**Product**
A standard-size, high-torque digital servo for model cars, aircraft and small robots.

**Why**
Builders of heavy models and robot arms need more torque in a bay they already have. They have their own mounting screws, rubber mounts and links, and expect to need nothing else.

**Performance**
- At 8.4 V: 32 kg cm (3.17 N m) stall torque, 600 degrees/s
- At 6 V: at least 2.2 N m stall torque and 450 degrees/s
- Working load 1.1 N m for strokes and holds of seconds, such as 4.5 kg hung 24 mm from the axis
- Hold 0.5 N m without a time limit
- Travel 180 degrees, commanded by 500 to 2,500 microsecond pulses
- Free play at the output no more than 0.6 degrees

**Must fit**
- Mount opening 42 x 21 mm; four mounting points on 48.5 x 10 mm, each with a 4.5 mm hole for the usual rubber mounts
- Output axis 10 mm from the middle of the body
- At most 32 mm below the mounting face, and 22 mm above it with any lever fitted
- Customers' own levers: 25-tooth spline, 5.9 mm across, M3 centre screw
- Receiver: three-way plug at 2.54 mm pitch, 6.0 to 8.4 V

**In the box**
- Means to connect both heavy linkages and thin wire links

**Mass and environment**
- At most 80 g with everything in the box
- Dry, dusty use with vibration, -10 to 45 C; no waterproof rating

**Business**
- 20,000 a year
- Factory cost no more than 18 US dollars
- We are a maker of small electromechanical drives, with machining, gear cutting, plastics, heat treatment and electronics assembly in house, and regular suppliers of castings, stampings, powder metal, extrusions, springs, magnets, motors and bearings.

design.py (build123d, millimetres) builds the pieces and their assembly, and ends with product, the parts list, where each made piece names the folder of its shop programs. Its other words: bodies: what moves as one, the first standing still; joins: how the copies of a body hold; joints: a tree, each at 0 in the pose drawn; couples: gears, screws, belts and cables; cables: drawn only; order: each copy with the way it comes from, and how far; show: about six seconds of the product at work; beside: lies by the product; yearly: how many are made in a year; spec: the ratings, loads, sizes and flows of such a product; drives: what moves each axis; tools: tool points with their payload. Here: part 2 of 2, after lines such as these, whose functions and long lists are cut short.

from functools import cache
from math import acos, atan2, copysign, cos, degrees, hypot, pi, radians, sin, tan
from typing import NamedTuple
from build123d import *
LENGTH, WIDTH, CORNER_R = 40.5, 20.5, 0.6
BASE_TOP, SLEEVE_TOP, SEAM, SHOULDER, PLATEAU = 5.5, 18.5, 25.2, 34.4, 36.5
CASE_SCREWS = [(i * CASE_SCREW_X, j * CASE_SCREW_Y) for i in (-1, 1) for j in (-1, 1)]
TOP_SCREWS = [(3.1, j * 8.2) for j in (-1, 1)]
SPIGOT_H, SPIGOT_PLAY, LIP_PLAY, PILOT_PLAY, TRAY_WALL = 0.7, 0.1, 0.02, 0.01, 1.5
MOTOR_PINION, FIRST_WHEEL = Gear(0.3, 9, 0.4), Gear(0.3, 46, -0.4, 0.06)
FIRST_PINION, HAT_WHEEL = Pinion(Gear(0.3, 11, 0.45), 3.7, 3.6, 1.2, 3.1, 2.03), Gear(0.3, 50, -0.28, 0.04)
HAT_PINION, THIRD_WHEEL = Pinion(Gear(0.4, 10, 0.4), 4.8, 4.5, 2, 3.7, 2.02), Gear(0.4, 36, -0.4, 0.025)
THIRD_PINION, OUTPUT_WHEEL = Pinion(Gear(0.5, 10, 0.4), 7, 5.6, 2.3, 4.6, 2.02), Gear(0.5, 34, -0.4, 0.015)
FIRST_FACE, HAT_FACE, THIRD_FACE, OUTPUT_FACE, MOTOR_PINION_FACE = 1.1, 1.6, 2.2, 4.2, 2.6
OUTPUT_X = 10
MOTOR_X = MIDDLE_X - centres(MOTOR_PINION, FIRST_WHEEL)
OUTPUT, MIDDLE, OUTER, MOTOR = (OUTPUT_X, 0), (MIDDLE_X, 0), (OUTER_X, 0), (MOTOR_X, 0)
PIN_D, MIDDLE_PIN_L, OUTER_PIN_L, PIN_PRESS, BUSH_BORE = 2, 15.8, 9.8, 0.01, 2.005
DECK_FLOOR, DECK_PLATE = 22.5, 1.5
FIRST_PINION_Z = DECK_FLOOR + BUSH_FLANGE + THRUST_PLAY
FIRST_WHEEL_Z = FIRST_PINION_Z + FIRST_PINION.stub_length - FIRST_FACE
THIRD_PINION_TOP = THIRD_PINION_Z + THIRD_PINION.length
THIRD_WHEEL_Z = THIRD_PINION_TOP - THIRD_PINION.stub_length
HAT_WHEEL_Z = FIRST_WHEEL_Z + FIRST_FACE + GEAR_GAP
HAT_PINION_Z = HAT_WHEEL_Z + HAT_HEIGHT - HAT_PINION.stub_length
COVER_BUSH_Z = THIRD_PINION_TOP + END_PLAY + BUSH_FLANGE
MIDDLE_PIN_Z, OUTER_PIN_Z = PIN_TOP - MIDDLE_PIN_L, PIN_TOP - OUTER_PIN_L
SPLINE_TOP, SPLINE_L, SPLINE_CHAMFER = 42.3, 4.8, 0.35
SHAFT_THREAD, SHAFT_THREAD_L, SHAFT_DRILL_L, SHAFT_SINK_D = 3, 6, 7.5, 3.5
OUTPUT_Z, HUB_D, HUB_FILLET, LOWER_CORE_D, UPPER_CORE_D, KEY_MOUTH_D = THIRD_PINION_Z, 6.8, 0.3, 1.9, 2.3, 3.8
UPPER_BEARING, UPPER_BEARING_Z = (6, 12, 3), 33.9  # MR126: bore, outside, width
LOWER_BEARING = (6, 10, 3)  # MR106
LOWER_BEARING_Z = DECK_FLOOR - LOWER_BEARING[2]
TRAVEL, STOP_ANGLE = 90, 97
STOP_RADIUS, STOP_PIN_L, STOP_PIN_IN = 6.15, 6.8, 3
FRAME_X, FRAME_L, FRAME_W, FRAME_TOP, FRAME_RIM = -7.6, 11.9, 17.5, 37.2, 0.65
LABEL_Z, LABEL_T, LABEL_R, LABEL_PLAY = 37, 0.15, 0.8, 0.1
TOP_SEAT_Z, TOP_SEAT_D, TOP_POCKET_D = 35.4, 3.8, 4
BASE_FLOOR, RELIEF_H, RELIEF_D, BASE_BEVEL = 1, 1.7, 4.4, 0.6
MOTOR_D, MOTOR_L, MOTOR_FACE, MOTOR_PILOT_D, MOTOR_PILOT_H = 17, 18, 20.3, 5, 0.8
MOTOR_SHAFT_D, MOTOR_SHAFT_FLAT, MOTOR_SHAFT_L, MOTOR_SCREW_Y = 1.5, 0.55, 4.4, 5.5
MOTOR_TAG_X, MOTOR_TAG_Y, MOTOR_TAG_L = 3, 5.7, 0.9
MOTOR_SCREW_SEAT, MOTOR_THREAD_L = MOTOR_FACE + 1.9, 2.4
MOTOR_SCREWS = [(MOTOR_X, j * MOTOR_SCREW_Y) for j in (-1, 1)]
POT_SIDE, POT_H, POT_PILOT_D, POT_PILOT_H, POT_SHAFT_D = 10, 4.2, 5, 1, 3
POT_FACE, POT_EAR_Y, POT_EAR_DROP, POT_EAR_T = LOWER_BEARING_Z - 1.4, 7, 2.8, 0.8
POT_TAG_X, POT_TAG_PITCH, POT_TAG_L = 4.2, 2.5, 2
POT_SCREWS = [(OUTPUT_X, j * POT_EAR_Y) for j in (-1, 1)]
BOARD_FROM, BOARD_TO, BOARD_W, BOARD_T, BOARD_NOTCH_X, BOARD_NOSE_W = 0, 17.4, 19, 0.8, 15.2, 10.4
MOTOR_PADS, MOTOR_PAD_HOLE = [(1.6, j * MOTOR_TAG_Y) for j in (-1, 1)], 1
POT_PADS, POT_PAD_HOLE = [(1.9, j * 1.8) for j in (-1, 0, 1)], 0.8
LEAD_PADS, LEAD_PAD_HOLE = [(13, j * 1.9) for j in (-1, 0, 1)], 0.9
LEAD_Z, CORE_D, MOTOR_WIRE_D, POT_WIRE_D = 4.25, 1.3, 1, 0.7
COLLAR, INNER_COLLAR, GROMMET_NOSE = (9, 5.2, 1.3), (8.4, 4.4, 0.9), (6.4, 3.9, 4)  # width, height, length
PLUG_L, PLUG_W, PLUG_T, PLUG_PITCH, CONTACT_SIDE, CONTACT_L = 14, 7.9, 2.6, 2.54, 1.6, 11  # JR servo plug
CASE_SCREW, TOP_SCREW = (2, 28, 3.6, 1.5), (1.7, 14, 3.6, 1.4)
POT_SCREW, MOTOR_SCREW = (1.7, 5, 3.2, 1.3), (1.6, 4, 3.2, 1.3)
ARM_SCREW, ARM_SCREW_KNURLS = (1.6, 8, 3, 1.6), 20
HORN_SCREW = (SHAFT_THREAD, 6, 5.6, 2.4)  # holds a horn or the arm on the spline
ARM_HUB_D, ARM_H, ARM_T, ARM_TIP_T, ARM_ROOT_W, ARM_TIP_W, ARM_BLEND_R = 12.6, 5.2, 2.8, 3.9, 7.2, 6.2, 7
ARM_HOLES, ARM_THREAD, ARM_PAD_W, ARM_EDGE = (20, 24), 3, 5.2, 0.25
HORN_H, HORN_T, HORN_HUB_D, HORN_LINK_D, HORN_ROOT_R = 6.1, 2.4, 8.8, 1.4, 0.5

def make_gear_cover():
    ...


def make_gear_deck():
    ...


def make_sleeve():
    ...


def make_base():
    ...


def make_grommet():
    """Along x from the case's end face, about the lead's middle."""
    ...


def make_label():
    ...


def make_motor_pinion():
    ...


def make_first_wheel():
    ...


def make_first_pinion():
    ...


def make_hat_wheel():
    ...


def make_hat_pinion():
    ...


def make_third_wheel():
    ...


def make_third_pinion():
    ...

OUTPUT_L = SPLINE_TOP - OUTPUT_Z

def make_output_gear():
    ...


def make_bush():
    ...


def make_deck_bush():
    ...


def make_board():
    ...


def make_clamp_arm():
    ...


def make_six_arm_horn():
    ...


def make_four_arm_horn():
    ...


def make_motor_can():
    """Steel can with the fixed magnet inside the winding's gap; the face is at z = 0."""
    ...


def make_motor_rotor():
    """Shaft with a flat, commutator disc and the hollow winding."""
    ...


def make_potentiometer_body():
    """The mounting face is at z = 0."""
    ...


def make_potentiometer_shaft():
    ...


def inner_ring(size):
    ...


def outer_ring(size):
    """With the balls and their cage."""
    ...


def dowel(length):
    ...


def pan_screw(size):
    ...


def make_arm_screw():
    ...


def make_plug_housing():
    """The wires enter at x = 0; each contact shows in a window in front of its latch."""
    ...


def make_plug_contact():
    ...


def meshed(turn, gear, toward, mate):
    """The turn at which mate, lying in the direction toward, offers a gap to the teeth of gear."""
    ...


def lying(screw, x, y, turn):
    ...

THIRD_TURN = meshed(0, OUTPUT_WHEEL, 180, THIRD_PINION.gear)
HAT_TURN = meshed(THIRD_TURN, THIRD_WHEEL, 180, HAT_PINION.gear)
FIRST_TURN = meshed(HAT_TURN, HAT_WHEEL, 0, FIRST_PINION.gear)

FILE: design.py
MOTOR_TURN = meshed(FIRST_TURN, FIRST_WHEEL, 180, MOTOR_PINION)
FLIP = Rot(180, 0, 0)

ARM_TILT = degrees(atan2(ARM_H - ARM_TIP_T, ARM_HOLES[-1] + (ARM_PAD_W - ARM_HUB_D) / 2))
ARM_PLACE = Pos(3.6, -29.3, 0) * Rot(0, ARM_TILT, -101, ordering=Extrinsic.XYZ) * Pos(-ARM_HUB_D / 2, 0, 0)
ARM_SCREW_PLACES = [lying(ARM_SCREW, 13.2, -30.8, 132), lying(ARM_SCREW, 20.6, -37.3, -116)]
HORN_SCREW_PLACE = lying(HORN_SCREW, 32, 20.5, -40)
SIX_ARM_PLACE, FOUR_ARM_PLACE = Pos(12.5, 26, 0), Pos(41, 29.5, HORN_H) * FLIP
PLUG_PLACE = Pos(49.5, 42, 0)


# ---------------------------------------------------------------- wiring
# The flat lead from the grommet through its hank to the plug: x, y, z of the middle core, heading, and roll (0 flat, 90 on edge)
FLAT, ON_EDGE = CORE_D / 2, 1.5 * CORE_D
HANK = [
    (13, 46.4, 143), (2, 53.6, 137), (-1.8, 61.5, 85), (5.6, 68.4, 0), (11.6, 64.6, -57), (16, 57, -61), (22.4, 47.6, -40), (30.2, 46.2, 0),
    (35, 41.4, -90), (30.2, 36.6, 180), (22.6, 41.4, 135), (14, 47.6, 145), (3, 54.8, 137), (-0.3, 61.4, 85), (5.5, 66.9, 0), (10.3, 63.8, -57),
    (14.7, 56.2, -61), (21, 46, -48),
]
LEAD_WAY = [
    (26, 0, LEAD_Z, 0, 0), (32.8, 7.4, 2.2, 90, 0), (27, 15.5, FLAT, 148, 0), (19.3, 28, FLAT, 92, 0), (18.6, 38.5, FLAT, 110, 0),
    *[(x, y, ON_EDGE, heading, 90) for x, y, heading in HANK],
    (27, 41.8, 3, -15, 60), (35, 41.2, 4.8, 0, 0), (41, 41.5, 4.4, 4, 0),
]


def lead_core(j):
    """Brown (-1), red (0) or orange (1), from its pad under the board to its contact in the plug."""
    pad_x, pad_y = LEAD_PADS[j + 1]
    points = [((pad_x, pad_y, BASE_TOP - CORE_D / 2), (1, 0, 0)), ((LENGTH / 2 - TRAY_WALL - INNER_COLLAR[2], j * CORE_D, LEAD_Z), (1, 0, 0))]
    for x, y, z, heading, roll in LEAD_WAY:
        across, ahead = j * CORE_D * cos(radians(roll)), radians(heading)
        points.append(((x - across * sin(ahead), y + across * cos(ahead), z + j * CORE_D * sin(radians(roll))), (cos(ahead), sin(ahead), 0)))
    contact = Plane(PLUG_PLACE * Pos(PLUG_L - 1 - CONTACT_L, j * PLUG_PITCH, PLUG_T / 2))
    return points + [(tuple(contact.origin - 2 * contact.x_dir), tuple(contact.x_dir)), (tuple(contact.origin), tuple(contact.x_dir))]


# The inside wires are 25 to 35 long: they are soldered with the board held outside the sleeve, and their slack is then laid in as a loop.
def motor_wire(x, y):
    """From the motor's tag round the floor of the base, and up into its pad."""
    low, side = MOTOR_FACE - MOTOR_L - MOTOR_TAG_L / 2 - 0.15, copysign(1, y)
    loop = [(0, 6.6, 0, 1, 0.3), (8.5, 8, 0, 1, 0), (12.1, 4.4, 0, 0, -1), (8.5, 0.8, 0, -1, 0), (4.6, 2.4, 0.1, -1, 1)]
    return [((MOTOR_X + MOTOR_TAG_X + 0.15, y, low), (1, 0, 0)),
            *[((at_x, side * at_y, low + rise), (dx, side * dy, 0)) for at_x, at_y, rise, dx, dy in loop], ((x, y, BASE_TOP), (0, 0, 1))]


def potentiometer_wire(j):
    """From the potentiometer's tag round the capacitor, and down into its pad; the wiper's wire passes under the supply's and then over it."""
    tag, (pad_x, pad_y), side = (OUTPUT_X + POT_TAG_X, j * POT_TAG_PITCH, POT_FACE - POT_H - POT_TAG_L), POT_PADS[j + 1], j or 1
    far_y, low, high, bend = (8.3, 9.2, 9, 2.8) if j else (6.6, 8, 10.6, 3.6)
    loop = [((tag[0], tag[1] + bend * side, low), (0, side, 0)), ((tag[0] - 3, far_y * side, low), (-1, 0, 0)), ((pad_x + 3, far_y * side, high), (-1, 0, 0)),
            ((pad_x, pad_y + bend * side, high), (0, -side, 0))]
    return [(tag, (0, 0, -1)), *loop, ((pad_x, pad_y, BASE_TOP + BOARD_T), (0, 0, -1))]


def cable(d, colour, points):
    return {"d": d, "finish": f"{colour} plastic", "through": [["case", list(at), list(way)] for at, way in points]}


def copies(name, count):
    return [f"{name}-{k + 1}" for k in range(count)]


def moulded(folder):
    return {"folder": folder, "material": "PA6-GF30", "finish": "#2b2c2e plastic"}


def steel_gear(folder, finish="#6b6d70 steel"):
    return {"folder": folder, "material": "case-hardening steel 16MnCr5", "finish": finish}


def bought_screw(name, size, pitch, grams, finish="blackened steel"):
    thread = {"male": True, "d": size[0], "pitch": pitch, "from": [0, 0, 0], "to": [0, 0, -size[1]]}
    return {"bought": name, "material": "steel", "finish": finish, "grams": grams, "threads": [thread]}


def bought(name, material, finish, grams, **more):
    return {"bought": name, "material": material, "finish": finish, "grams": grams, **more}


def spindle(name, at):
    return {"name": name, "type": "hinge", "on": "case", "moves": name, "at": [*at, SEAM], "axis": [0, 0, 1]}


def stage(follows, drive, pinion, wheel, between):
    return {"follows": follows, "drive": drive, "ratio": -wheel.teeth / pinion.teeth, "between": between}


def put(names, way, travel):
    return {"put": names if isinstance(names, list) else [names], "from": way, "travel": travel}


ABOVE, BELOW, BEHIND, IN_FRONT = [0, 0, 1], [0, 0, -1], [0, 1, 0], [0, -1, 0]
MOTOR_NAME = "coreless DC motor 17 x 18, 8.4 V 14 W, 33300 rpm, stall 16.4 mNm, shaft 1.5 with flat"
POT_NAME = "servo potentiometer 5k linear, 220 degrees, acetal shaft 3 with two flats, with three leads"
UPPER_NAME, LOWER_NAME = "ball bearing MR126 6x12x3, open, greased", "ball bearing MR106ZZ 6x10x3"
PLUG_NAME = "JR servo plug, 3 ways at 2.54, keyed, 3 A, 6 A peak"
STALL_TORQUE, WORKING_TORQUE = 3.17, 1.1

if __name__ == "__main__":
    assembly = Compound(children=[
        Pos(0, 0, 0) * make_gear_deck(),  # Gear deck-1
        Pos(0, 0, 0) * make_gear_cover(),  # Gear cover-1
        Pos(0, 0, BASE_TOP) * make_sleeve(),  # Sleeve-1
        Pos(0, 0, 0) * make_base(),  # Base-1
        Pos(FRAME_X, 0, LABEL_Z) * make_label(),  # Label-1
        Pos(LENGTH / 2, 0, LEAD_Z) * make_grommet(),  # Grommet-1
        Pos(0, 0, BASE_TOP) * make_board(),  # Board-1
        Pos(*MOTOR, MOTOR_FACE) * make_motor_can(),  # Motor can-1
        Pos(*MOTOR, MOTOR_FACE) * Rot(0, 0, MOTOR_TURN) * make_motor_rotor(),  # Motor rotor-1
        Pos(*MOTOR, MOTOR_FACE + MOTOR_SHAFT_L - MOTOR_PINION_FACE) * Rot(0, 0, MOTOR_TURN) * make_motor_pinion(),  # Motor pinion-1
        Pos(*MIDDLE, FIRST_WHEEL_Z) * Rot(0, 0, FIRST_TURN) * make_first_wheel(),  # First wheel-1
        Pos(*MIDDLE, FIRST_PINION_Z) * Rot(0, 0, FIRST_TURN) * make_first_pinion(),  # First pinion-1
        Pos(*OUTER, HAT_WHEEL_Z) * Rot(0, 0, HAT_TURN) * make_hat_wheel(),  # Hat wheel-1
        Pos(*OUTER, HAT_PINION_Z) * Rot(0, 0, HAT_TURN) * make_hat_pinion(),  # Hat pinion-1
        Pos(*MIDDLE, THIRD_WHEEL_Z + THIRD_FACE) * Rot(0, 0, THIRD_TURN) * FLIP * make_third_wheel(),  # Third wheel-1
        Pos(*MIDDLE, THIRD_PINION_TOP) * Rot(0, 0, THIRD_TURN) * FLIP * make_third_pinion(),  # Third pinion-1
        Pos(*OUTPUT, OUTPUT_Z) * make_output_gear(),  # Output gear-1
        Pos(OUTPUT_X + STOP_RADIUS, 0, OUTPUT_Z + STOP_PIN_IN - STOP_PIN_L) * dowel(STOP_PIN_L),  # Stop pin-1
        Pos(*MIDDLE, MIDDLE_PIN_Z) * dowel(MIDDLE_PIN_L),  # Middle pin-1
        Pos(*OUTER, OUTER_PIN_Z) * dowel(OUTER_PIN_L),  # Outer pin-1
        Pos(*MIDDLE, DECK_FLOOR) * make_deck_bush(),  # Deck bush-1
        *[Pos(*place, COVER_BUSH_Z) * FLIP * make_bush() for place in (MIDDLE, OUTER)],  # Bush
        Pos(*OUTPUT, LOWER_BEARING_Z) * inner_ring(LOWER_BEARING),  # Lower bearing inner ring-1
        Pos(*OUTPUT, LOWER_BEARING_Z) * outer_ring(LOWER_BEARING),  # Lower bearing outer ring-1
        Pos(*OUTPUT, UPPER_BEARING_Z) * inner_ring(UPPER_BEARING),  # Upper bearing inner ring-1
        Pos(*OUTPUT, UPPER_BEARING_Z) * outer_ring(UPPER_BEARING),  # Upper bearing outer ring-1
        Pos(*OUTPUT, POT_FACE) * make_potentiometer_body(),  # Potentiometer body-1
        Pos(*OUTPUT, POT_FACE) * make_potentiometer_shaft(),  # Potentiometer shaft-1
        *[Pos(*place, MOTOR_SCREW_SEAT) * pan_screw(MOTOR_SCREW) for place in MOTOR_SCREWS],  # Motor screw
        *[Pos(*place, POT_FACE - POT_EAR_DROP - POT_EAR_T) * FLIP * pan_screw(POT_SCREW) for place in POT_SCREWS],  # Potentiometer screw
        *[Pos(*place, TOP_SEAT_Z) * pan_screw(TOP_SCREW) for place in TOP_SCREWS],  # Top screw
        *[Pos(*place, RELIEF_H) * FLIP * pan_screw(CASE_SCREW) for place in CASE_SCREWS],  # Case screw
        PLUG_PLACE * make_plug_housing(),  # Plug housing-1
        *[PLUG_PLACE * Pos(PLUG_L - 1 - CONTACT_L, j * PLUG_PITCH, PLUG_T / 2) * make_plug_contact() for j in (-1, 0, 1)],  # Plug contact
        ARM_PLACE * make_clamp_arm(),  # Clamp arm-1
        *[place * make_arm_screw() for place in ARM_SCREW_PLACES],  # Arm screw
        SIX_ARM_PLACE * make_six_arm_horn(),  # Six-arm horn-1
        FOUR_ARM_PLACE * make_four_arm_horn(),  # Four-arm horn-1
        HORN_SCREW_PLACE * pan_screw(HORN_SCREW),  # Horn screw-1
    ])

product = {
    "name": "High-torque digital servo, standard size, 32 kg cm",
    "yearly": 20000,
    "pieces": {
        "Gear cover": moulded("gear_cover"),
        "Gear deck": moulded("gear_deck"),
        "Base": moulded("base"),
        "Sleeve": {"folder": "sleeve", "material": "aluminium 6063-T6", "finish": "#f0453f anodised aluminium"},
        "Label": {"folder": "label", "material": "PET", "finish": "#f2553f plastic"},
        "Grommet": {"folder": "grommet", "material": "rubber NBR", "finish": "black rubber"},
        "Board": {"folder": "board", "material": "FR4", "finish": "green plastic"},
        "Motor pinion": {"folder": "motor_pinion", "material": "brass C360", "finish": "brass"},
        "First wheel": {"folder": "first_wheel", "material": "aluminium 7075-T6", "finish": "#8c8e88 anodised aluminium"},
        "First pinion": steel_gear("first_pinion"),
        "Hat wheel": steel_gear("hat_wheel"),
        "Hat pinion": steel_gear("hat_pinion"),
        "Third wheel": steel_gear("third_wheel"),
        "Third pinion": steel_gear("third_pinion"),
        "Output gear": {**steel_gear("output_gear", "nickel"), "threads": [
            {"male": False, "d": SHAFT_THREAD, "pitch": 0.5, "from": [0, 0, OUTPUT_L], "to": [0, 0, OUTPUT_L - SHAFT_THREAD_L]}]},
        "Bush": {"folder": "bush", "material": "brass C360", "finish": "brass"},
        "Deck bush": {"folder": "deck_bush", "material": "brass C360", "finish": "brass"},
        "Clamp arm": {"folder": "clamp_arm", "material": "aluminium 6061-T6", "finish": "#1b1b1d anodised aluminium"},
        "Six-arm horn": moulded("six_arm_horn"),
        "Four-arm horn": moulded("four_arm_horn"),
        "Motor can": bought(MOTOR_NAME, "steel", "zinc steel", 18.5, threads=[
            {"male": False, "d": MOTOR_SCREW[0], "pitch": 0.35, "from": [0, y, 0], "to": [0, y, -MOTOR_THREAD_L]} for _, y in MOTOR_SCREWS]),
        "Motor rotor": bought(MOTOR_NAME, "steel", "copper", 2.5),
        "Potentiometer body": bought(POT_NAME, "PBT-GF30", "#23402f plastic", 0.8),
        "Potentiometer shaft": bought(POT_NAME, "acetal", "white plastic", 0.2),
        "Upper bearing inner ring": bought(UPPER_NAME, "bearing steel 100Cr6", "steel", 0.3),
        "Upper bearing outer ring": bought(UPPER_NAME, "bearing steel 100Cr6", "steel", 0.95),
        "Lower bearing inner ring": bought(LOWER_NAME, "bearing steel 100Cr6", "steel", 0.2),
        "Lower bearing outer ring": bought(LOWER_NAME, "bearing steel 100Cr6", "steel", 0.5),
        "Middle pin": bought("hardened ground needle roller DIN 5402 2x15.8", "bearing steel 100Cr6", "steel", 0.39),
        "Outer pin": bought("hardened ground needle roller DIN 5402 2x9.8", "bearing steel 100Cr6", "steel", 0.24),
        "Stop pin": bought("hardened ground needle roller ISO 3096 2x6.8", "bearing steel 100Cr6", "steel", 0.17),
        "Case screw": bought_screw("thread-forming pan head screw 2x28, cross recess", CASE_SCREW, -0.6, 0.65),
        "Top screw": bought_screw("thread-forming pan head screw 1.7x14, cross recess", TOP_SCREW, -0.55, 0.28),
        "Potentiometer screw": bought_screw("thread-forming pan head screw 1.7x5, cross recess", POT_SCREW, -0.55, 0.12, "zinc steel"),
        "Motor screw": {"bought": "ISO7045 M1.6x4"},
        "Arm screw": {"bought": "ISO4762 M1.6x8", "finish": "stainless steel"},
        "Horn screw": {"bought": "ISO7045 M3x6"},
        "Plug housing": bought(PLUG_NAME, "PA6", "black plastic", 0.2),
        "Plug contact": bought(PLUG_NAME, "phosphor bronze", "gold", 0.08),
    },
    "bodies": {
        "case": ["Gear deck-1"],
        "output": ["Output gear-1", "Stop pin-1", "Upper bearing inner ring-1", "Lower bearing inner ring-1", "Potentiometer shaft-1"],
        "third gear": ["Third wheel-1", "Third pinion-1"],
        "hat gear": ["Hat wheel-1", "Hat pinion-1"],
        "first gear": ["First wheel-1", "First pinion-1"],
        "rotor": ["Motor rotor-1", "Motor pinion-1"],
    },
    "joins": [
        ["Motor pinion-1", "Motor rotor-1", "press"],
        ["First pinion-1", "First wheel-1", "press"],
        ["Hat pinion-1", "Hat wheel-1", "press"],
        ["Third pinion-1", "Third wheel-1", "press"],
        ["Stop pin-1", "Output gear-1", "press"],  # in a blind hole: if it loosened, the deck's floor would keep 2.7 of it in
        ["Potentiometer shaft-1", "Output gear-1", "press"],
        ["Upper bearing outer ring-1", "Gear cover-1", "press"],
        ["Lower bearing outer ring-1", "Gear deck-1", "press"],
        ["Deck bush-1", "Gear deck-1", "press"],
        ["Bush-1", "Gear cover-1", "press"],
        ["Bush-2", "Gear cover-1", "press"],
        ["Middle pin-1", "Deck bush-1", "press"],
        ["Outer pin-1", "Gear deck-1", "press"],
        ["Label-1", "Gear cover-1", "glue"],
    ],
    "joints": [
        {**spindle("output", OUTPUT), "range": [-TRAVEL, TRAVEL]},
        spindle("third gear", MIDDLE),
        spindle("hat gear", OUTER),
        spindle("first gear", MIDDLE),
        spindle("rotor", MOTOR),
    ],
    "couples": [
        stage("third gear", "output", THIRD_PINION.gear, OUTPUT_WHEEL, ["Third pinion-1", "Output gear-1"]),
        stage("hat gear", "third gear", HAT_PINION.gear, THIRD_WHEEL, ["Hat pinion-1", "Third wheel-1"]),
        stage("first gear", "hat gear", FIRST_PINION.gear, HAT_WHEEL, ["First pinion-1", "Hat wheel-1"]),
        stage("rotor", "first gear", MOTOR_PINION, FIRST_WHEEL, ["Motor pinion-1", "First wheel-1"]),
    ],
    # The rated torque is a working load, for strokes and holds of seconds. The case sheds about 2 W without end, which holds 0.6 Nm;
    # the controller reckons the winding's heat from the shunt and the thermistor, and lowers the current before it passes 110 C.
    # The controller keeps to the range; the stop pin meets the deck's ribs at 97 degrees, when a hand turns the output.
    "drives": [{"joint": "output", "by": ["Motor can-1", "Motor rotor-1"], "rated": WORKING_TORQUE, "peak": STALL_TORQUE, "speed": 600, "brake": False}],
    "tools": [{"on": "Output gear-1", "at": [*OUTPUT, SPLINE_TOP], "payload_kg": 4.5}],
    # Supply: 6.0 to 8.4 V from the receiver on the red and brown cores (J1), 2 A at the working load and 5.8 A at stall;
    # the board's regulator U2 makes 3.3 V, 15 mA of it.
    # Motor: H-bridge Q1 to Q4 (12 A or more), by the red and black wires (24 AWG) from J2. By the shunt R8, U1 holds the current to 5.8 A,
    # in a reversal too, and cuts it to 1.2 A after 1 s of stall or when the thermistor TH1 beside the motor's seat passes 70 C.
    # Potentiometer: 3.3 V, wiper to U1's converter, and ground, by three wires from J3.
    # There is no brake and no stop button: pulling the plug cuts the drive.
    "cables": [
        *[cable(CORE_D, colour, lead_core(j)) for j, colour in ((-1, "#4a2320"), (0, "#dc2a22"), (1, "#ffa726"))],
        *[cable(MOTOR_WIRE_D, colour, motor_wire(*place)) for place, colour in zip(MOTOR_PADS, ("black", "red"))],
        *[cable(POT_WIRE_D, colour, potentiometer_wire(j)) for j, colour in ((-1, "black"), (0, "white"), (1, "red"))],
    ],
    "order": [
        {"put": ["Gear deck-1"]},
        put(["Lower bearing inner ring-1", "Lower bearing outer ring-1"], ABOVE, 10),
        put("Deck bush-1", ABOVE, 10),
        put("Outer pin-1", ABOVE, 10),
        put("Middle pin-1", ABOVE, 12),
        {"group": "motor", "steps": [{"put": ["Motor can-1", "Motor rotor-1"]}, put("Motor pinion-1", ABOVE, 6)]},
        put("@motor", BELOW, 16),
        put(copies("Motor screw", 2), ABOVE, 18),
        put(["Potentiometer body-1", "Potentiometer shaft-1"], BELOW, 18),
        put(copies("Potentiometer screw", 2), BELOW, 28),
        {"group": "first gear", "steps": [{"put": ["First wheel-1"]}, put("First pinion-1", ABOVE, 4)]},
        put("@first gear", ABOVE, 26),
        {"group": "hat gear", "steps": [{"put": ["Hat wheel-1"]}, put("Hat pinion-1", ABOVE, 5)]},
        put("@hat gear", ABOVE, 30),
        {"group": "output gear", "steps": [{"put": ["Output gear-1"]}, put("Stop pin-1", BELOW, 12)]},
        put("@output gear", ABOVE, 32),
        {"group": "third gear", "steps": [{"put": ["Third wheel-1"]}, put("Third pinion-1", BELOW, 5)]},
        put("@third gear", ABOVE, 44),
        {"group": "cover", "steps": [{"put": ["Gear cover-1"]}, put(copies("Bush", 2), BELOW, 14),
                                     put(["Upper bearing inner ring-1", "Upper bearing outer ring-1"], BELOW, 14)]},
        put("@cover", ABOVE, 66),
        put(copies("Top screw", 2), ABOVE, 85),
        put("Sleeve-1", BELOW, 36),
        put("Board-1", BELOW, 52),
        put("Grommet-1", BELOW, 52),  # it is threaded on the lead before that is soldered to the board
        put("Base-1", BELOW, 64),
        put(copies("Case screw", 4), BELOW, 96),
        put("Label-1", ABOVE, 75),
        put("Horn screw-1", ABOVE, 12),
        put(["Six-arm horn-1", "Four-arm horn-1"], BEHIND, 12),
        put(["Plug housing-1", *copies("Plug contact", 3)], BEHIND, 20),
        put(copies("Arm screw", 2), IN_FRONT, 12),
        put("Clamp arm-1", IN_FRONT, 12),
    ],
    "beside": ["Clamp arm-1", *copies("Arm screw", 2), "Six-arm horn-1", "Four-arm horn-1", "Horn screw-1"],
    "show": [
        {"move": {"output": TRAVEL}, "seconds": 1.2},
        {"move": {"output": -TRAVEL}, "seconds": 2},
        {"move": {"output": 45}, "seconds": 1.4},
        {"move": {"output": -30}, "seconds": 0.9},
        {"move": {"output": 0}, "seconds": 0.5},
    ],
    "spec": {
        "grams": 60 + 7,
        "volts": 8.4,
        "loads": [{"joint": "output", "newton_metres": STALL_TORQUE}],
        "mates": [["Output gear-1", "M3"]],
    },
}
